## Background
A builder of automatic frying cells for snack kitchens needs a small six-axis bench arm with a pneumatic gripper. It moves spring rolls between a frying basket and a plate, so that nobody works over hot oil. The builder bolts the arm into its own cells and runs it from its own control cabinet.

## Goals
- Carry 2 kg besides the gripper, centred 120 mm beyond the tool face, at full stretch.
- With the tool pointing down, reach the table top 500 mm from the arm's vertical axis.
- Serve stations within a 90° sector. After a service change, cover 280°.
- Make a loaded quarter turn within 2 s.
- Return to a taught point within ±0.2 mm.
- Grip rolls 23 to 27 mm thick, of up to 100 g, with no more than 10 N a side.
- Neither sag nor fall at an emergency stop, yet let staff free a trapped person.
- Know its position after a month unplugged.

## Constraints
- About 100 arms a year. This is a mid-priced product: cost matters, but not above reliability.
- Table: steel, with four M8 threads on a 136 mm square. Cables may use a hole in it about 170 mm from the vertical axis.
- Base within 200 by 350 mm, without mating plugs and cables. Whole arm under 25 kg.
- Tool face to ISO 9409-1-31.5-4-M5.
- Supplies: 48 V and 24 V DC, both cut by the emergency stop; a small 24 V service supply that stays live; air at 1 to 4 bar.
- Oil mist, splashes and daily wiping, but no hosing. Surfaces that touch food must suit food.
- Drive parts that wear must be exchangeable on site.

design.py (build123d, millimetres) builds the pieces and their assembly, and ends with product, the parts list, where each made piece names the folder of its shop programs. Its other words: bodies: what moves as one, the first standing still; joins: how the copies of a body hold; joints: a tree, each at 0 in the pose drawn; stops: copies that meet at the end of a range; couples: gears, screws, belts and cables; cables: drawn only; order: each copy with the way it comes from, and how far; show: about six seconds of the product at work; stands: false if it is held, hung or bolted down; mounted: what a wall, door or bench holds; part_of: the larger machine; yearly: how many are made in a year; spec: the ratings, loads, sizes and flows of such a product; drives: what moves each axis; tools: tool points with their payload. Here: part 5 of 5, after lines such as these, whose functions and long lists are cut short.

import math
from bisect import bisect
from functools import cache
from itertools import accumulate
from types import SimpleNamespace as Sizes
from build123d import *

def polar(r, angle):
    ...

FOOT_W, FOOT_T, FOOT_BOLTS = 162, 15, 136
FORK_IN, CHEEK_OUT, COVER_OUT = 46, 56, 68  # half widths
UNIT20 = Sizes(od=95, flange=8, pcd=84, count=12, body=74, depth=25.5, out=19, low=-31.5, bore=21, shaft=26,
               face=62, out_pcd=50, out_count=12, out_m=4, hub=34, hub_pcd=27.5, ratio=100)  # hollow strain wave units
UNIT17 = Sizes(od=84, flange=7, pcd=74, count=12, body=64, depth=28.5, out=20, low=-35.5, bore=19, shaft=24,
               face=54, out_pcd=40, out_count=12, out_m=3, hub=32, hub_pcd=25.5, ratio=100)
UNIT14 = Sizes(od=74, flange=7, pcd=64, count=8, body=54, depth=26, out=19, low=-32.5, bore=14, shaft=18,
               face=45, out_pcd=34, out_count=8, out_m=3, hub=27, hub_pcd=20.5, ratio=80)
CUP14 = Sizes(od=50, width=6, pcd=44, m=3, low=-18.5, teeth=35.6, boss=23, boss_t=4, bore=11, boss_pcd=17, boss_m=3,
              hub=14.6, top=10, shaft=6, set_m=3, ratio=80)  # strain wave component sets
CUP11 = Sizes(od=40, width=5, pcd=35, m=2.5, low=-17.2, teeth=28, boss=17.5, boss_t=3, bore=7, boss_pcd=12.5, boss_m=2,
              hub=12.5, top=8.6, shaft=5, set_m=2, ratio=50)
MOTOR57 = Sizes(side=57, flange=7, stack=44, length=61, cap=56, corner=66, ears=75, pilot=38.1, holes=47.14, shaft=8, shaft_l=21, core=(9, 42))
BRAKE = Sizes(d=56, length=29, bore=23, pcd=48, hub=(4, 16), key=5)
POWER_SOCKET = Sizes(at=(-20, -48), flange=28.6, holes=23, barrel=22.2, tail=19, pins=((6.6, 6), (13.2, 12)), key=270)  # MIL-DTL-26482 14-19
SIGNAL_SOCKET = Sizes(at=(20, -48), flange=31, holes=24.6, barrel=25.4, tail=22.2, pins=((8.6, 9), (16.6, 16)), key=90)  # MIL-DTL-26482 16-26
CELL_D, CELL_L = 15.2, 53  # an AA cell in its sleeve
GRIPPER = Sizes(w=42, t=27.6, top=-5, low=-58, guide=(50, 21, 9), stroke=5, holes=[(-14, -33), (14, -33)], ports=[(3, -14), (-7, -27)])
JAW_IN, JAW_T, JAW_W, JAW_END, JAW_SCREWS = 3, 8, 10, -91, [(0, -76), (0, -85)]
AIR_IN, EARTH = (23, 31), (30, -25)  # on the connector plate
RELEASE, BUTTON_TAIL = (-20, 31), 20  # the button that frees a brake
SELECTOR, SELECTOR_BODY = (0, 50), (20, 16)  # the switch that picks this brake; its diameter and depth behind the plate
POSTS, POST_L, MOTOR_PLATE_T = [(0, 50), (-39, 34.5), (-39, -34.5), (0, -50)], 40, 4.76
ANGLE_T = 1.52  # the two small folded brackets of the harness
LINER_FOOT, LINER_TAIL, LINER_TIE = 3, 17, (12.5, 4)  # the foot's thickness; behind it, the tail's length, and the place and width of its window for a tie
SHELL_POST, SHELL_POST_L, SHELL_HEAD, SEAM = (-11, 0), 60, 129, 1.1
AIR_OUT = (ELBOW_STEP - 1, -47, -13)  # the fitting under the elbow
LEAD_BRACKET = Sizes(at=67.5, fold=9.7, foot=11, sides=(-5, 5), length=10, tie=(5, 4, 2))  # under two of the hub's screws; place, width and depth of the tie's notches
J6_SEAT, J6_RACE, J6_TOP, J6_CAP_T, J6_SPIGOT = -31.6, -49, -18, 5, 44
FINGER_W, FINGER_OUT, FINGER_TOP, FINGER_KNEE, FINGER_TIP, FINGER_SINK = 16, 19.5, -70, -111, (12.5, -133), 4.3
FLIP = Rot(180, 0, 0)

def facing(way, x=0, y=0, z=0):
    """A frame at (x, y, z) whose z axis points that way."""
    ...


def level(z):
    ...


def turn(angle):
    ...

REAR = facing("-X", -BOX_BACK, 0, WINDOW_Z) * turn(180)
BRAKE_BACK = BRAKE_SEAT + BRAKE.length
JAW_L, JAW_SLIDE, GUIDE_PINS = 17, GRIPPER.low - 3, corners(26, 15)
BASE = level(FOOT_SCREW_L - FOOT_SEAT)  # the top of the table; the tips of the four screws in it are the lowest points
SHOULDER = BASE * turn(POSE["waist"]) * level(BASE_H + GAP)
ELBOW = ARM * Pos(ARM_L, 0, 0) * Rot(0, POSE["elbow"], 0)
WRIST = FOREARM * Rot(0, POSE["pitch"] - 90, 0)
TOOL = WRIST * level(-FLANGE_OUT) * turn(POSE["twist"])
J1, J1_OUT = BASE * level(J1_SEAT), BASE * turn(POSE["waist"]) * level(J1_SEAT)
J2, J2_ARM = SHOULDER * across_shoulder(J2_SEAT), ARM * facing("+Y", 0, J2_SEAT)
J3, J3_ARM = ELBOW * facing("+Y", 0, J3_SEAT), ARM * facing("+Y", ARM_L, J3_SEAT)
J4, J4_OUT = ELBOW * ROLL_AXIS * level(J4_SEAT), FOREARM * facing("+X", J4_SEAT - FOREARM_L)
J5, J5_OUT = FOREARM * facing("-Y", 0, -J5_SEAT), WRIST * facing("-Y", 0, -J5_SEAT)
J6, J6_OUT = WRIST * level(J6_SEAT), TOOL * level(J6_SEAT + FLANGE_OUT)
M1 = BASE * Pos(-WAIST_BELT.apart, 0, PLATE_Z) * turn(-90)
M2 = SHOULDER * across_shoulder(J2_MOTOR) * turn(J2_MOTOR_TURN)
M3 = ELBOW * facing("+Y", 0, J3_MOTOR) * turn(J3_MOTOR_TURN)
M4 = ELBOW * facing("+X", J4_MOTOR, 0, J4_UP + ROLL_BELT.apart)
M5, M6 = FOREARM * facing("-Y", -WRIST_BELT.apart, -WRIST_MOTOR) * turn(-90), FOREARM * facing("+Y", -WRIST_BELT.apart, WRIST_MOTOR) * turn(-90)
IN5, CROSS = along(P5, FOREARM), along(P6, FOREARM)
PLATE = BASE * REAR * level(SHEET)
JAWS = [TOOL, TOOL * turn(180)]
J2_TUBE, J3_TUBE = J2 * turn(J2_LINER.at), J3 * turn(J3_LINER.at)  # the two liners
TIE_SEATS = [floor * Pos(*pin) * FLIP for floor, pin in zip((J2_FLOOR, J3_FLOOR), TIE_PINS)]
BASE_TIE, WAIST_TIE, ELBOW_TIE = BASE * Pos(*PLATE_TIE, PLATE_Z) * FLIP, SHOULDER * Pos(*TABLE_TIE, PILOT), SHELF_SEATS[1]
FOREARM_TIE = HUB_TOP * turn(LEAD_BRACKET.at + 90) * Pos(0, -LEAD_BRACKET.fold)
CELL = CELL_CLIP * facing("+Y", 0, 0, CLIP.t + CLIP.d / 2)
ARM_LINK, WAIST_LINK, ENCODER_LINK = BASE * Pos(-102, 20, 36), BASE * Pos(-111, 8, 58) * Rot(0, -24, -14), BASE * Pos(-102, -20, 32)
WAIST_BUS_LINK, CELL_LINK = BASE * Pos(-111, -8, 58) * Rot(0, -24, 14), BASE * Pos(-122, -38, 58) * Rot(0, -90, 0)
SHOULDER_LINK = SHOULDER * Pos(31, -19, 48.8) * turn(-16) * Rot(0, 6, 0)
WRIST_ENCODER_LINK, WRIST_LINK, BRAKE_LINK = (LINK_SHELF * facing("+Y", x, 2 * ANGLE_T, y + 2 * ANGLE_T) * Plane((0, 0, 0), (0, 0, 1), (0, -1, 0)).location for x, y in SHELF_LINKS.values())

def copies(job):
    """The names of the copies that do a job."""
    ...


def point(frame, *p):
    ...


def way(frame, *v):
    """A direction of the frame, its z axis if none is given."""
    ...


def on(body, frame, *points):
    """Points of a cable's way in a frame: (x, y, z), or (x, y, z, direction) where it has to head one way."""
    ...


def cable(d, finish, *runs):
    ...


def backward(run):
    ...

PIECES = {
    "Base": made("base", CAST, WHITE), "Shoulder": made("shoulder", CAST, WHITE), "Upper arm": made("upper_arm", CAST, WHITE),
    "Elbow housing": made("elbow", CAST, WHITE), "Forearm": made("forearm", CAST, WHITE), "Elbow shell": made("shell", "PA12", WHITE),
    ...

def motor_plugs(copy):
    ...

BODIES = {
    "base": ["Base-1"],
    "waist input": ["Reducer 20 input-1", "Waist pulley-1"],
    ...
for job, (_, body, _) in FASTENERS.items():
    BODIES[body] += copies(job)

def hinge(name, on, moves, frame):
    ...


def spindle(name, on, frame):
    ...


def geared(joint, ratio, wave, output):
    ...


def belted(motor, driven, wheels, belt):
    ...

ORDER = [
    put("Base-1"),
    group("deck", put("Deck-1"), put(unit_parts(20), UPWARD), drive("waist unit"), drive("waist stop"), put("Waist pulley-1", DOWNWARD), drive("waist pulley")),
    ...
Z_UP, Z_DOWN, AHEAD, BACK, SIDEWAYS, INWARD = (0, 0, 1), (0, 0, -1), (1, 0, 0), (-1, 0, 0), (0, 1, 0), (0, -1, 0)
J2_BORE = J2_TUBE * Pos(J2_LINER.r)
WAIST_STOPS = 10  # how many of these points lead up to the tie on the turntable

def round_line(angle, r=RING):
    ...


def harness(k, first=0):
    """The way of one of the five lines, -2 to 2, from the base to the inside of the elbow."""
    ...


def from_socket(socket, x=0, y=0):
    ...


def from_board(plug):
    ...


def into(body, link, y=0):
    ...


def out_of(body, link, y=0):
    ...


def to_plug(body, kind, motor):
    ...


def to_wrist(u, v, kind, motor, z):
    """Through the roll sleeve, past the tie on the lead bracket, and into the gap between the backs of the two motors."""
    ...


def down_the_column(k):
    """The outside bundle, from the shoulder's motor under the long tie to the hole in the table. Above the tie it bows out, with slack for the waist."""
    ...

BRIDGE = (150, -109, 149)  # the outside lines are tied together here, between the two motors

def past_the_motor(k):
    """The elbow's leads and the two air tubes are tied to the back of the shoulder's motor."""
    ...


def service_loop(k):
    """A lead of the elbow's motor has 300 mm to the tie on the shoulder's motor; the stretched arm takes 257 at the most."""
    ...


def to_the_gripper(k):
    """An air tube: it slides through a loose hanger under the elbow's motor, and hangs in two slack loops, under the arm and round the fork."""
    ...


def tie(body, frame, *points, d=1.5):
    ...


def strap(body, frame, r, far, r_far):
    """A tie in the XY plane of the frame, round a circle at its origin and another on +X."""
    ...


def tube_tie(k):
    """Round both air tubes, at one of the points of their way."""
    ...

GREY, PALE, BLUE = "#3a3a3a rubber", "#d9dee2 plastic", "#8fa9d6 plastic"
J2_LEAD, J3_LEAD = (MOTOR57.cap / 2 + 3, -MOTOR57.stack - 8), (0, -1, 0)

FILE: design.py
# Rails, all but the 3.6 V from the cabinet, whose emergency stop cuts the first two, so that the motors lose torque and the four brakes close:
#   48 V, 17 A peak   six stepper drivers. J2 and J3 (4.2 A) by their outside power leads; by the power socket (7.5 A a pin), J1 (4.2 A, 4 x 0.5 mm2) through the waist link,
#                     and J4, J5 (1.5 A) and J6 (1 A) through the arm link, each in a cable of 6 x 0.2 mm2 with thin fluoropolymer walls, whose third pair is a brake's
#   24 V, 1.1 A       the brakes of J2 and J3 (9 W) and of J4 and J5 (4 W): power socket, the board's 2 A fuse and its four switches, whose signals come by the signal socket
#   24 V service      stays on at an emergency stop, and feeds the 5 V converter that comes with the arm for the cabinet. By the power socket and the board it reaches
#                     the release button, which frees the one brake picked by the selector while it is held and the arm is propped
#   5 V, 0.6 A        six multi-turn encoders, each with an RS-485 pair of its own to its driver: J2 and J3 by their second leads; by the signal socket, J1 through the bus link,
#                     and J4, J5 and J6 through the two encoder links and one screened cable of five pairs (three for data, one of 0.14 mm2 for 5 V, one for the cell)
#   3.6 V, 0.1 mA     keeps the turn counts while the robot is unplugged: the cell in the base feeds J1 and J4 to J6; the leads of J2 and J3 each carry a cell in their plug
#   air, 1 to 4 bar   a 5/2 valve in the cabinet, which stays put without power, works the gripper by the two outside tubes; the inlet on the base feeds the shut spare port under the elbow
#   earth             from the cabinet to the earth screw on the connector plate
# To change the waist's or the roll's belt, the links are opened, and the belt passes over their halves.
# The outside leads and tubes are tied short for frying, and the controller then keeps the waist between -40 and 65 degrees, in which its zero lies.
# For the whole range of waist, roll and twist they are untied, and 0.3 m more of each is drawn up from a coil under the table
CABLES = [
    cable(6, GREY, from_socket(POWER_SOCKET, 0, -3), into("base", ARM_LINK)),
    cable(4, GREY, from_socket(POWER_SOCKET, 4, 5), into("base", WAIST_LINK)),
    cable(4, GREY, out_of("base", WAIST_LINK), on("base", M1, (-2, -J2_LEAD[0], J2_LEAD[1], SIDEWAYS))),
    cable(4, GREY, from_socket(SIGNAL_SOCKET, 0, -5), into("base", ENCODER_LINK)),
    cable(2.8, GREY, from_socket(SIGNAL_SOCKET, -5, 6), into("base", WAIST_BUS_LINK)),
    cable(2.8, GREY, out_of("base", WAIST_BUS_LINK), on("base", M1, (2, -J2_LEAD[0], J2_LEAD[1], SIDEWAYS))),
    cable(2, GREY, on("base", CELL, (0, 0, CELL_L / 2, Z_UP)), on("base", BASE, (-137, -38, 84)), backward(out_of("base", CELL_LINK))),
    cable(1.6, GREY, backward(into("base", CELL_LINK, -1.5)), on("base", BASE, (-120, -33, 38)), into("base", ENCODER_LINK, -6)),
    cable(1.6, GREY, backward(into("base", CELL_LINK, 1.5)), on("base", BASE, (-125, -30, 39), (-132, -17, 44)), into("base", WAIST_BUS_LINK, -3)),
    cable(3, GREY, from_socket(POWER_SOCKET, -3, 6), on("base", BASE, (-127, 22, 62), (-116, 12, 92), (-102, -12, 106)), backward(from_board("supply"))),
    cable(3, GREY, from_socket(SIGNAL_SOCKET, 4, 6), on("base", BASE, (-128, -20, 60), (-122, -4, 92), (-108, -6, 120)), backward(from_board("signals"))),
    cable(2.5, GREY, on("base", PLATE, (*RELEASE, -BUTTON_TAIL, Z_DOWN)), on("base", BASE, (-116, 4, 112)), backward(from_board("button"))),
    cable(2.5, GREY, on("base", BASE * REAR, (*SELECTOR, -SELECTOR_BODY[1], Z_DOWN)), backward(from_board("selector"))),
    *(cable(2.5, GREY, from_board(joint), on("base", BASE, (-112 - 4 * k, 10, 150), (-122 - 3 * k, 34 + 2 * k, 100), (-128 - 2 * k, 34 + 2 * k, 54)), into("base", ARM_LINK, 6 + 2.6 * k))
      for k, joint in enumerate(("elbow", "roll", "pitch"))),
    cable(3, GREY, from_board("shoulder"), on("base", BASE, (-94, 0, 150), (-92, 24, 120), (-68, 37, 102)), round_line(198, 5.7)[2:WAIST_STOPS],
          into("shoulder", SHOULDER_LINK)),
    # The brake's own lead goes round its guard, and is long enough to plug in before the mount is pushed home
    cable(2.5, GREY, out_of("shoulder", SHOULDER_LINK), on("shoulder", M2, *((*polar(r, a), BRAKE_BACK + z) for r, a, z in ((37, 235, 6), (33, 180, 8), (31, 125, 10), (30, 70, 12))),
                                                         (*polar(BRAKE.pcd / 2, 30), BRAKE_BACK, Z_DOWN))),

    cable(4, GREY, out_of("base", ARM_LINK, -8), harness(-2), on("elbow", ELBOW, (7.5, 12, 47), (6, -3, 68), (-9, -5.4, 88, (-0.1, -0.05, 1))), to_plug("elbow", "power", 0)),  # J4 and its brake
    cable(4, GREY, out_of("base", ENCODER_LINK), on("base", BASE, (-70, 2, 39)), harness(-1), on("elbow", ELBOW, (10.3, 20.2, 56.3, (-0.2, 0, 1)), (6.5, 25.7, 67, (-0.3, 0.8, 0.56))),
          into("elbow", WRIST_ENCODER_LINK, -6.5)),  # the encoders
    cable(4, GREY, out_of("base", ARM_LINK), harness(0), on("elbow", ELBOW, (15.5, 20.2, 55.3, Z_UP), (17, 26.6, 66.4, (0.1, 0.87, 0.5))), into("elbow", WRIST_LINK, -6)),  # J5 and its brake
    cable(4, GREY, out_of("base", ARM_LINK, 8), harness(1), on("elbow", ELBOW, (20.5, 20.2, 53.7, Z_UP), (20.3, 28.4, 65.6, (-0.1, 0.93, 0.36))), into("elbow", WRIST_LINK, -2)),  # J6 and the elbow's brake
    cable(4, BLUE, on("base", PLATE, (*AIR_IN, -10, Z_DOWN), (*AIR_IN, -24, Z_DOWN)), on("base", BASE, (-106, -4, 104), (-88, 30, 92), (-58, 37, 100)), harness(2, 2),
          on("elbow", ELBOW, (29, 8, 30), (37, -16, 6), (44, -37, -9), (AIR_OUT[0] - 16, *AIR_OUT[1:], AHEAD), (AIR_OUT[0] - 4, *AIR_OUT[1:], AHEAD))),

    cable(2.5, GREY, out_of("elbow", WRIST_LINK, 5), on("elbow", ELBOW, (25.8, 45.5, 110.4, (1, 0.2, 0))), backward(out_of("elbow", BRAKE_LINK))),
    cable(2.5, GREY, backward(into("elbow", BRAKE_LINK)), on("elbow", ELBOW, (32, 38, 58), (30, 16, 46), (16, -4, 30)), on("elbow", M3, (*polar(BRAKE.pcd / 2, 150), BRAKE_BACK, Z_DOWN))),
    cable(2.8, GREY, backward(into("elbow", WRIST_ENCODER_LINK, 6)), on("elbow", ELBOW, (-2, 34, 66), (-8, 14, 72), (-9.5, 5, 88, (0, -0.05, 1))), to_plug("elbow", "encoder", 0)),
    cable(4, GREY, out_of("elbow", WRIST_LINK, -5), to_wrist(0, -2.1, "power", 1, 6)),
    cable(3.5, GREY, out_of("elbow", WRIST_LINK), to_wrist(0, 2.1, "power", 2, -6)),
    cable(2.8, GREY, out_of("elbow", WRIST_ENCODER_LINK, -4), to_wrist(-3.1, 0, "encoder", 1, -3)),
    cable(2.8, GREY, out_of("elbow", WRIST_ENCODER_LINK, 2), to_wrist(3.1, 0, "encoder", 2, 2)),
    strap("base", BASE_TIE * level(POST_L - 5) * turn(-66), 5, 12.4, 7.2), strap("shoulder", WAIST_TIE * level(9) * turn(15), 5, 18.5, 7.2),
    strap("shoulder", J2_BORE * level(-LINER_TIE[0]) * turn(-90), 6, 0.5, 7.2), strap("shoulder", SHOULDER_LINK * facing("+X", -5) * turn(-90), 5.5, 9.3, 6),
    *(strap("upper arm", at * level(z) * turn(90) * Rot(45, 0, 0), 4.8, 8.6, 7.5) for at, z in zip(TIE_SEATS, (51, 16))),
    tie("elbow", J3_TUBE * level(-LINER_TIE[0]), *((*polar(r, a), 0) for r, a in ((41.7, 0), (41.7, -12), (44.5, -15.5), (47.7, -10), (47.7, 0), (47.7, 10), (44.5, 15.5), (41.7, 12))), d=1),
    strap("elbow", ELBOW_TIE * level(10) * Rot(45, 0, 0), 6.5, 9, 7.5), strap("elbow", ELBOW * Pos(SHELL_POST[0] + 0.5, -5.4, 86) * turn(90), 3.8, 10.4, 3.8),
    strap("forearm", FOREARM_TIE * Pos(0, 1.5 * ANGLE_T, 2 * ANGLE_T + LEAD_BRACKET.tie[0]) * turn(115), 3.8, 6, 5.2),

    *(cable(3.5, PALE, on("shoulder", M2, (x, -J2_LEAD[0], J2_LEAD[1], J3_LEAD)), on("shoulder", SHOULDER, (51 + x, -129, 34)), down_the_column(k))
      for k, x in ((3, 2), (4, -2))),  # the shoulder motor's power and encoder
    *(cable(3.5, PALE, on("elbow", M3, (x, -J2_LEAD[0], J2_LEAD[1], J3_LEAD)), service_loop(k), past_the_motor(k), down_the_column(5 * k))
      for k, x in ((0, 2), (1, -2))),  # the elbow motor's
    *(cable(4, BLUE, to_the_gripper(k), past_the_motor(k + 2), down_the_column(k + 1)) for k in range(2)),
    cable(8, "#1233c4 plastic", on("base", PLATE, (*AIR_IN, 37, Z_UP), (*AIR_IN, 52, Z_UP)), on("base", BASE, (-238, -35, 101), (-252, -50, 55), (-256, -58, 4.1, (-0.1, -0.3, -1)))),
    cable(3.5, "#b9c43a plastic", on("base", PLATE * Pos(*EARTH) * turn(20), (11, 0, 2.5, AHEAD), (20, 0, 2.5, AHEAD)),
          on("base", BASE, (-176, -66, 72), (-204, -64, 54), (-224, -62, 1.8, Z_DOWN))),
    *(tube_tie(k) for k in (5, 7, 10)), strap("shoulder", SHOULDER * facing("+X", *BRIDGE) * Pos(-6.2), 2.8, 12.4, 2.8),
    tie("elbow", SHOULDER, (226, -134, 179), (196, -129, 172), (166, -125, 156), (168, -118, 151), (194, -115, 164), (225, -116, 178), d=2.5),  # the hanger

    tie("base", BASE, (-100, -51, 78), (-60, -52, 80), (-30, -69.5, 85), (0, -76.2, 90), (30, -72, 95), (50, -71, 98), (60, -56, 98), (74, -14, 98), (65, 37.5, 96),
        (25, 71, 92), (-25, 71, 86), (-60, 52, 80), (-100, 51, 78), (-148, 51, 76, BACK), (-156, 45, 76, (0, -1, 0)), (-156, -45, 76, (0, -1, 0)), (-148, -51, 76, AHEAD)),
    tie("shoulder", M2 * level(-MOTOR57.flange - 7), *((*polar(r, 45 * k), 0) for k, r in enumerate([30, 34, 30, 34, 30, 34, 30, 34]))),
]

product = {
    "name": "Six-axis bench arm with pneumatic gripper",
    "yearly": 100,
    "pieces": PIECES,
    "bodies": BODIES,
    "joins": [*([pin, "Forearm-1", "press"] for pin in copies("cheek pins")),
              [*copies("waist pin"), "Turntable-1", "press"], [*copies("tool pin"), "Tool adapter-1", "press"], ["Flange seal-1", "Bearing housing-1", "press"],
              *([pin, f"{piece.capitalize()}-1", "press"] for piece in ("shoulder stop", "elbow stop", "shoulder dog", "elbow dog") for pin in copies(f"{piece} pins")),
              [*copies("roll pin"), "Neck hub-1", "press"], [*copies("pitch pin"), "Trunnion-1", "press"],
              *([*copies(f"{joint} tie pin"), "Upper arm-1", "press"] for joint in ("shoulder", "elbow")),
              *([link, "Link shelf-1", "snap"] for link in ("Encoder link-2", "Wrist link-1", "Brake link-1")), ["Cell clip-1", "Backup cell-1", "clamp"],
              *([plug, motor, "snap"] for k, motor in enumerate(("Motor 42-1", "Motor 42-2", "Twist motor-1")) for plug in motor_plugs(k + 1)),
              ["Coupling hub-1", "Rotor 57-2", "clamp"], ["Coupling hub-2", "Rotor 57-3", "clamp"],
              ["Seam bead-1", "Elbow shell-1", "glue"], ["Waist wiper-1", "Base-1", "glue"], ["Shoulder wiper-1", "Upper arm-1", "glue"], ["Elbow wiper-1", "Upper arm-1", "glue"],
              ["Pitch wiper-1", "Trunnion-1", "glue"], ["Shoulder guard-1", "Brake body-1", "glue"], ["Elbow guard-1", "Brake body-2", "glue"],
              ["Bearing MR95 outer-2", "Twist cap-1", "glue"]],
    # Each range is the axis's own; the controller also keeps the elbow and the forearm off the base and its box
    "joints": [
        hinge("waist", "base", "shoulder", J1), spindle("waist input", "base", J1), spindle("waist motor", "base", M1),
        hinge("shoulder", "shoulder", "upper arm", J2), spindle("shoulder input", "shoulder", J2),
        hinge("elbow", "upper arm", "elbow", J3), spindle("elbow input", "elbow", J3),
        hinge("roll", "elbow", "forearm", J4), spindle("roll input", "elbow", J4), spindle("roll motor", "elbow", M4),
        hinge("pitch", "forearm", "wrist", J5 * FLIP), spindle("pitch input", "forearm", J5 * FLIP), spindle("pitch motor", "forearm", M5 * FLIP),
        hinge("twist", "wrist", "flange", WRIST * level(J6_RACE)), spindle("twist input", "wrist", J6), spindle("cross shaft", "wrist", CROSS * level(FORK_IN)),
        spindle("twist motor", "forearm", M6),
        *({"name": jaw, "type": "slide", "on": "flange", "moves": jaw, "at": point(at, JAW_IN, 0, JAW_SLIDE), "axis": way(at, 1, 0, 0),
           "range": [-GRIPPER.stroke / 2, GRIPPER.stroke / 2]} for jaw, at in zip(("front jaw", "rear jaw"), JAWS))],
    "stops": [{"joint": jaw, "at": end * GRIPPER.stroke / 2, "between": [f"Gripper jaw-{k + 1}", "Gripper guide-1"]} for k, jaw in enumerate(("front jaw", "rear jaw")) for end in (-1, 1)],
    "couples": [
        geared("waist", -UNIT20.ratio, "Reducer 20 input-1", "Reducer 20 output-1"), belted("waist motor", "waist input", ["Waist motor pulley-1", "Waist pulley-1"], "Waist belt-1"),
        geared("shoulder", -UNIT20.ratio, "Reducer 20 input-2", "Reducer 20 output-2"), geared("elbow", UNIT17.ratio, "Reducer 17 input-1", "Reducer 17 output-1"),
        geared("roll", -UNIT14.ratio, "Reducer 14 input-1", "Reducer 14 output-1"), belted("roll motor", "roll input", ["Roll motor pulley-1", "Roll pulley-1"], "Roll belt-1"),
        geared("pitch", -CUP14.ratio, "Pitch wave generator-1", "Pitch flexspline-1"), belted("pitch motor", "pitch input", ["Wrist pulley-1", "Plain pulley-1"], "Wrist belt-1"),
        geared("twist", -CUP11.ratio, "Twist wave generator-1", "Twist flexspline-1"),
        # Pitching the block also turns the twist input, which the twist motor cancels
        {"follows": "cross shaft", "drive": "twist input", "ratio": 1, "between": ["Mitre gear-1", "Mitre gear-2"]},
        belted("twist motor", "cross shaft", ["Wrist pulley-2", "Plain pulley-2"], "Wrist belt-2")],
    # Rated is the reducer's rating; peak is the lesser of its repeated peak and holding torque x ratio x efficiency (0.65 for a unit, 0.75 for a cup set, 0.95 for a belt).
    # On 48 V the 1.4 mH winding of the 57 mm motors still gives 0.9 N m at 1000 rpm and 0.52 at 1500. So at top speed the shoulder has 58 N m, and the elbow 34;
    # stretched out with 2 kg they need 45 and 21, and 6 and 3 more to reach that speed in 0.4 s. The 42 mm motors keep three quarters of their torque at 1500 rpm.
    # The brakes hold 100 N m at shoulder and elbow, and 24 at roll and pitch, where the load gives 4.7.
    # Waist and twist are zeroed by a pin in their zero holes, the others at low current against a hard stop; for the roll's, the two air tubes are pulled from the gripper.
    "drives": [
        {"joint": "waist", "by": ["Motor 57-1", "Rotor 57-1"], "rated": 52, "peak": 74, "speed": 90},
        {"joint": "shoulder", "by": ["Motor 57-2", "Rotor 57-2"], "rated": 52, "peak": 78, "speed": 60, "brake": True},
        {"joint": "elbow", "by": ["Motor 57-3", "Rotor 57-3"], "rated": 24, "peak": 54, "speed": 90, "brake": True},
        {"joint": "roll", "by": ["Motor 42-1", "Rotor 42-1"], "rated": 7.8, "peak": 12.8, "speed": 110, "brake": True},
        {"joint": "pitch", "by": ["Motor 42-2", "Rotor 42-2"], "rated": 7.8, "peak": 14.8, "speed": 110, "brake": True},
        {"joint": "twist", "by": ["Twist motor-1", "Twist rotor-1"], "rated": 3.5, "peak": 4.8, "speed": 180, "with": "pitch"},
        # One piston works both jaws through levers: 33 N each at 4 bar, 42 at 5, and 8 at the 1 bar that a roll bears
        {"joint": "front jaw", "by": ["Gripper guide-1", "Gripper jaw-1"], "rated": 33, "peak": 42, "speed": 50},
        {"joint": "rear jaw", "by": ["Gripper guide-1", "Gripper jaw-2"], "rated": 33, "peak": 42, "speed": 50}],
    # The payload is the arm's; these plain fingers hold 0.4 kg with a threefold margin
    "tools": [{"on": "Tool flange-1", "at": point(TOOL, 0, 0, FINGER_TIP[1]), "payload_kg": 2}],
    "cables": CABLES,
    "order": ORDER,
    "show": [
        {"move": {"front jaw": 2.5, "rear jaw": 2.5}, "seconds": 0.3},
        {"move": {"front jaw": -2.5, "rear jaw": -2.5}, "seconds": 0.3},
        {"move": {"shoulder": -30, "elbow": 5, "pitch": 25}, "seconds": 0.8},
        {"move": {"waist": 65, "twist": 90}, "seconds": 1},
        {"move": {"shoulder": -2, "elbow": -18, "pitch": 20}, "seconds": 0.8},
        {"move": {"shoulder": -30, "elbow": 0, "pitch": 30, "roll": 35}, "seconds": 0.8},
        {"move": {"waist": 0, "twist": 0, "roll": 0}, "seconds": 1},
        {"move": {"shoulder": 0, "elbow": 0, "pitch": 0}, "seconds": 0.8},
        {"move": {"front jaw": 0, "rear jaw": 0}, "seconds": 0.3}],
    "stands": False,
    "part_of": "frying cell with a drilled steel table",
    "mounted": ["Base-1", *copies("foot")],
    "spec": {"grams": 19000, "volts": 48, "mates": [["Tool flange-1", "PCD 31.5"], ["Base-1", f"holes {FOOT_BOLTS}"]],
             "flows": [{"of": "air", "bar": 4, "in": point(PLATE, *AIR_IN, 50), "out": point(PLATE, *AIR_IN, -19), "bore": 2.4}]},
}
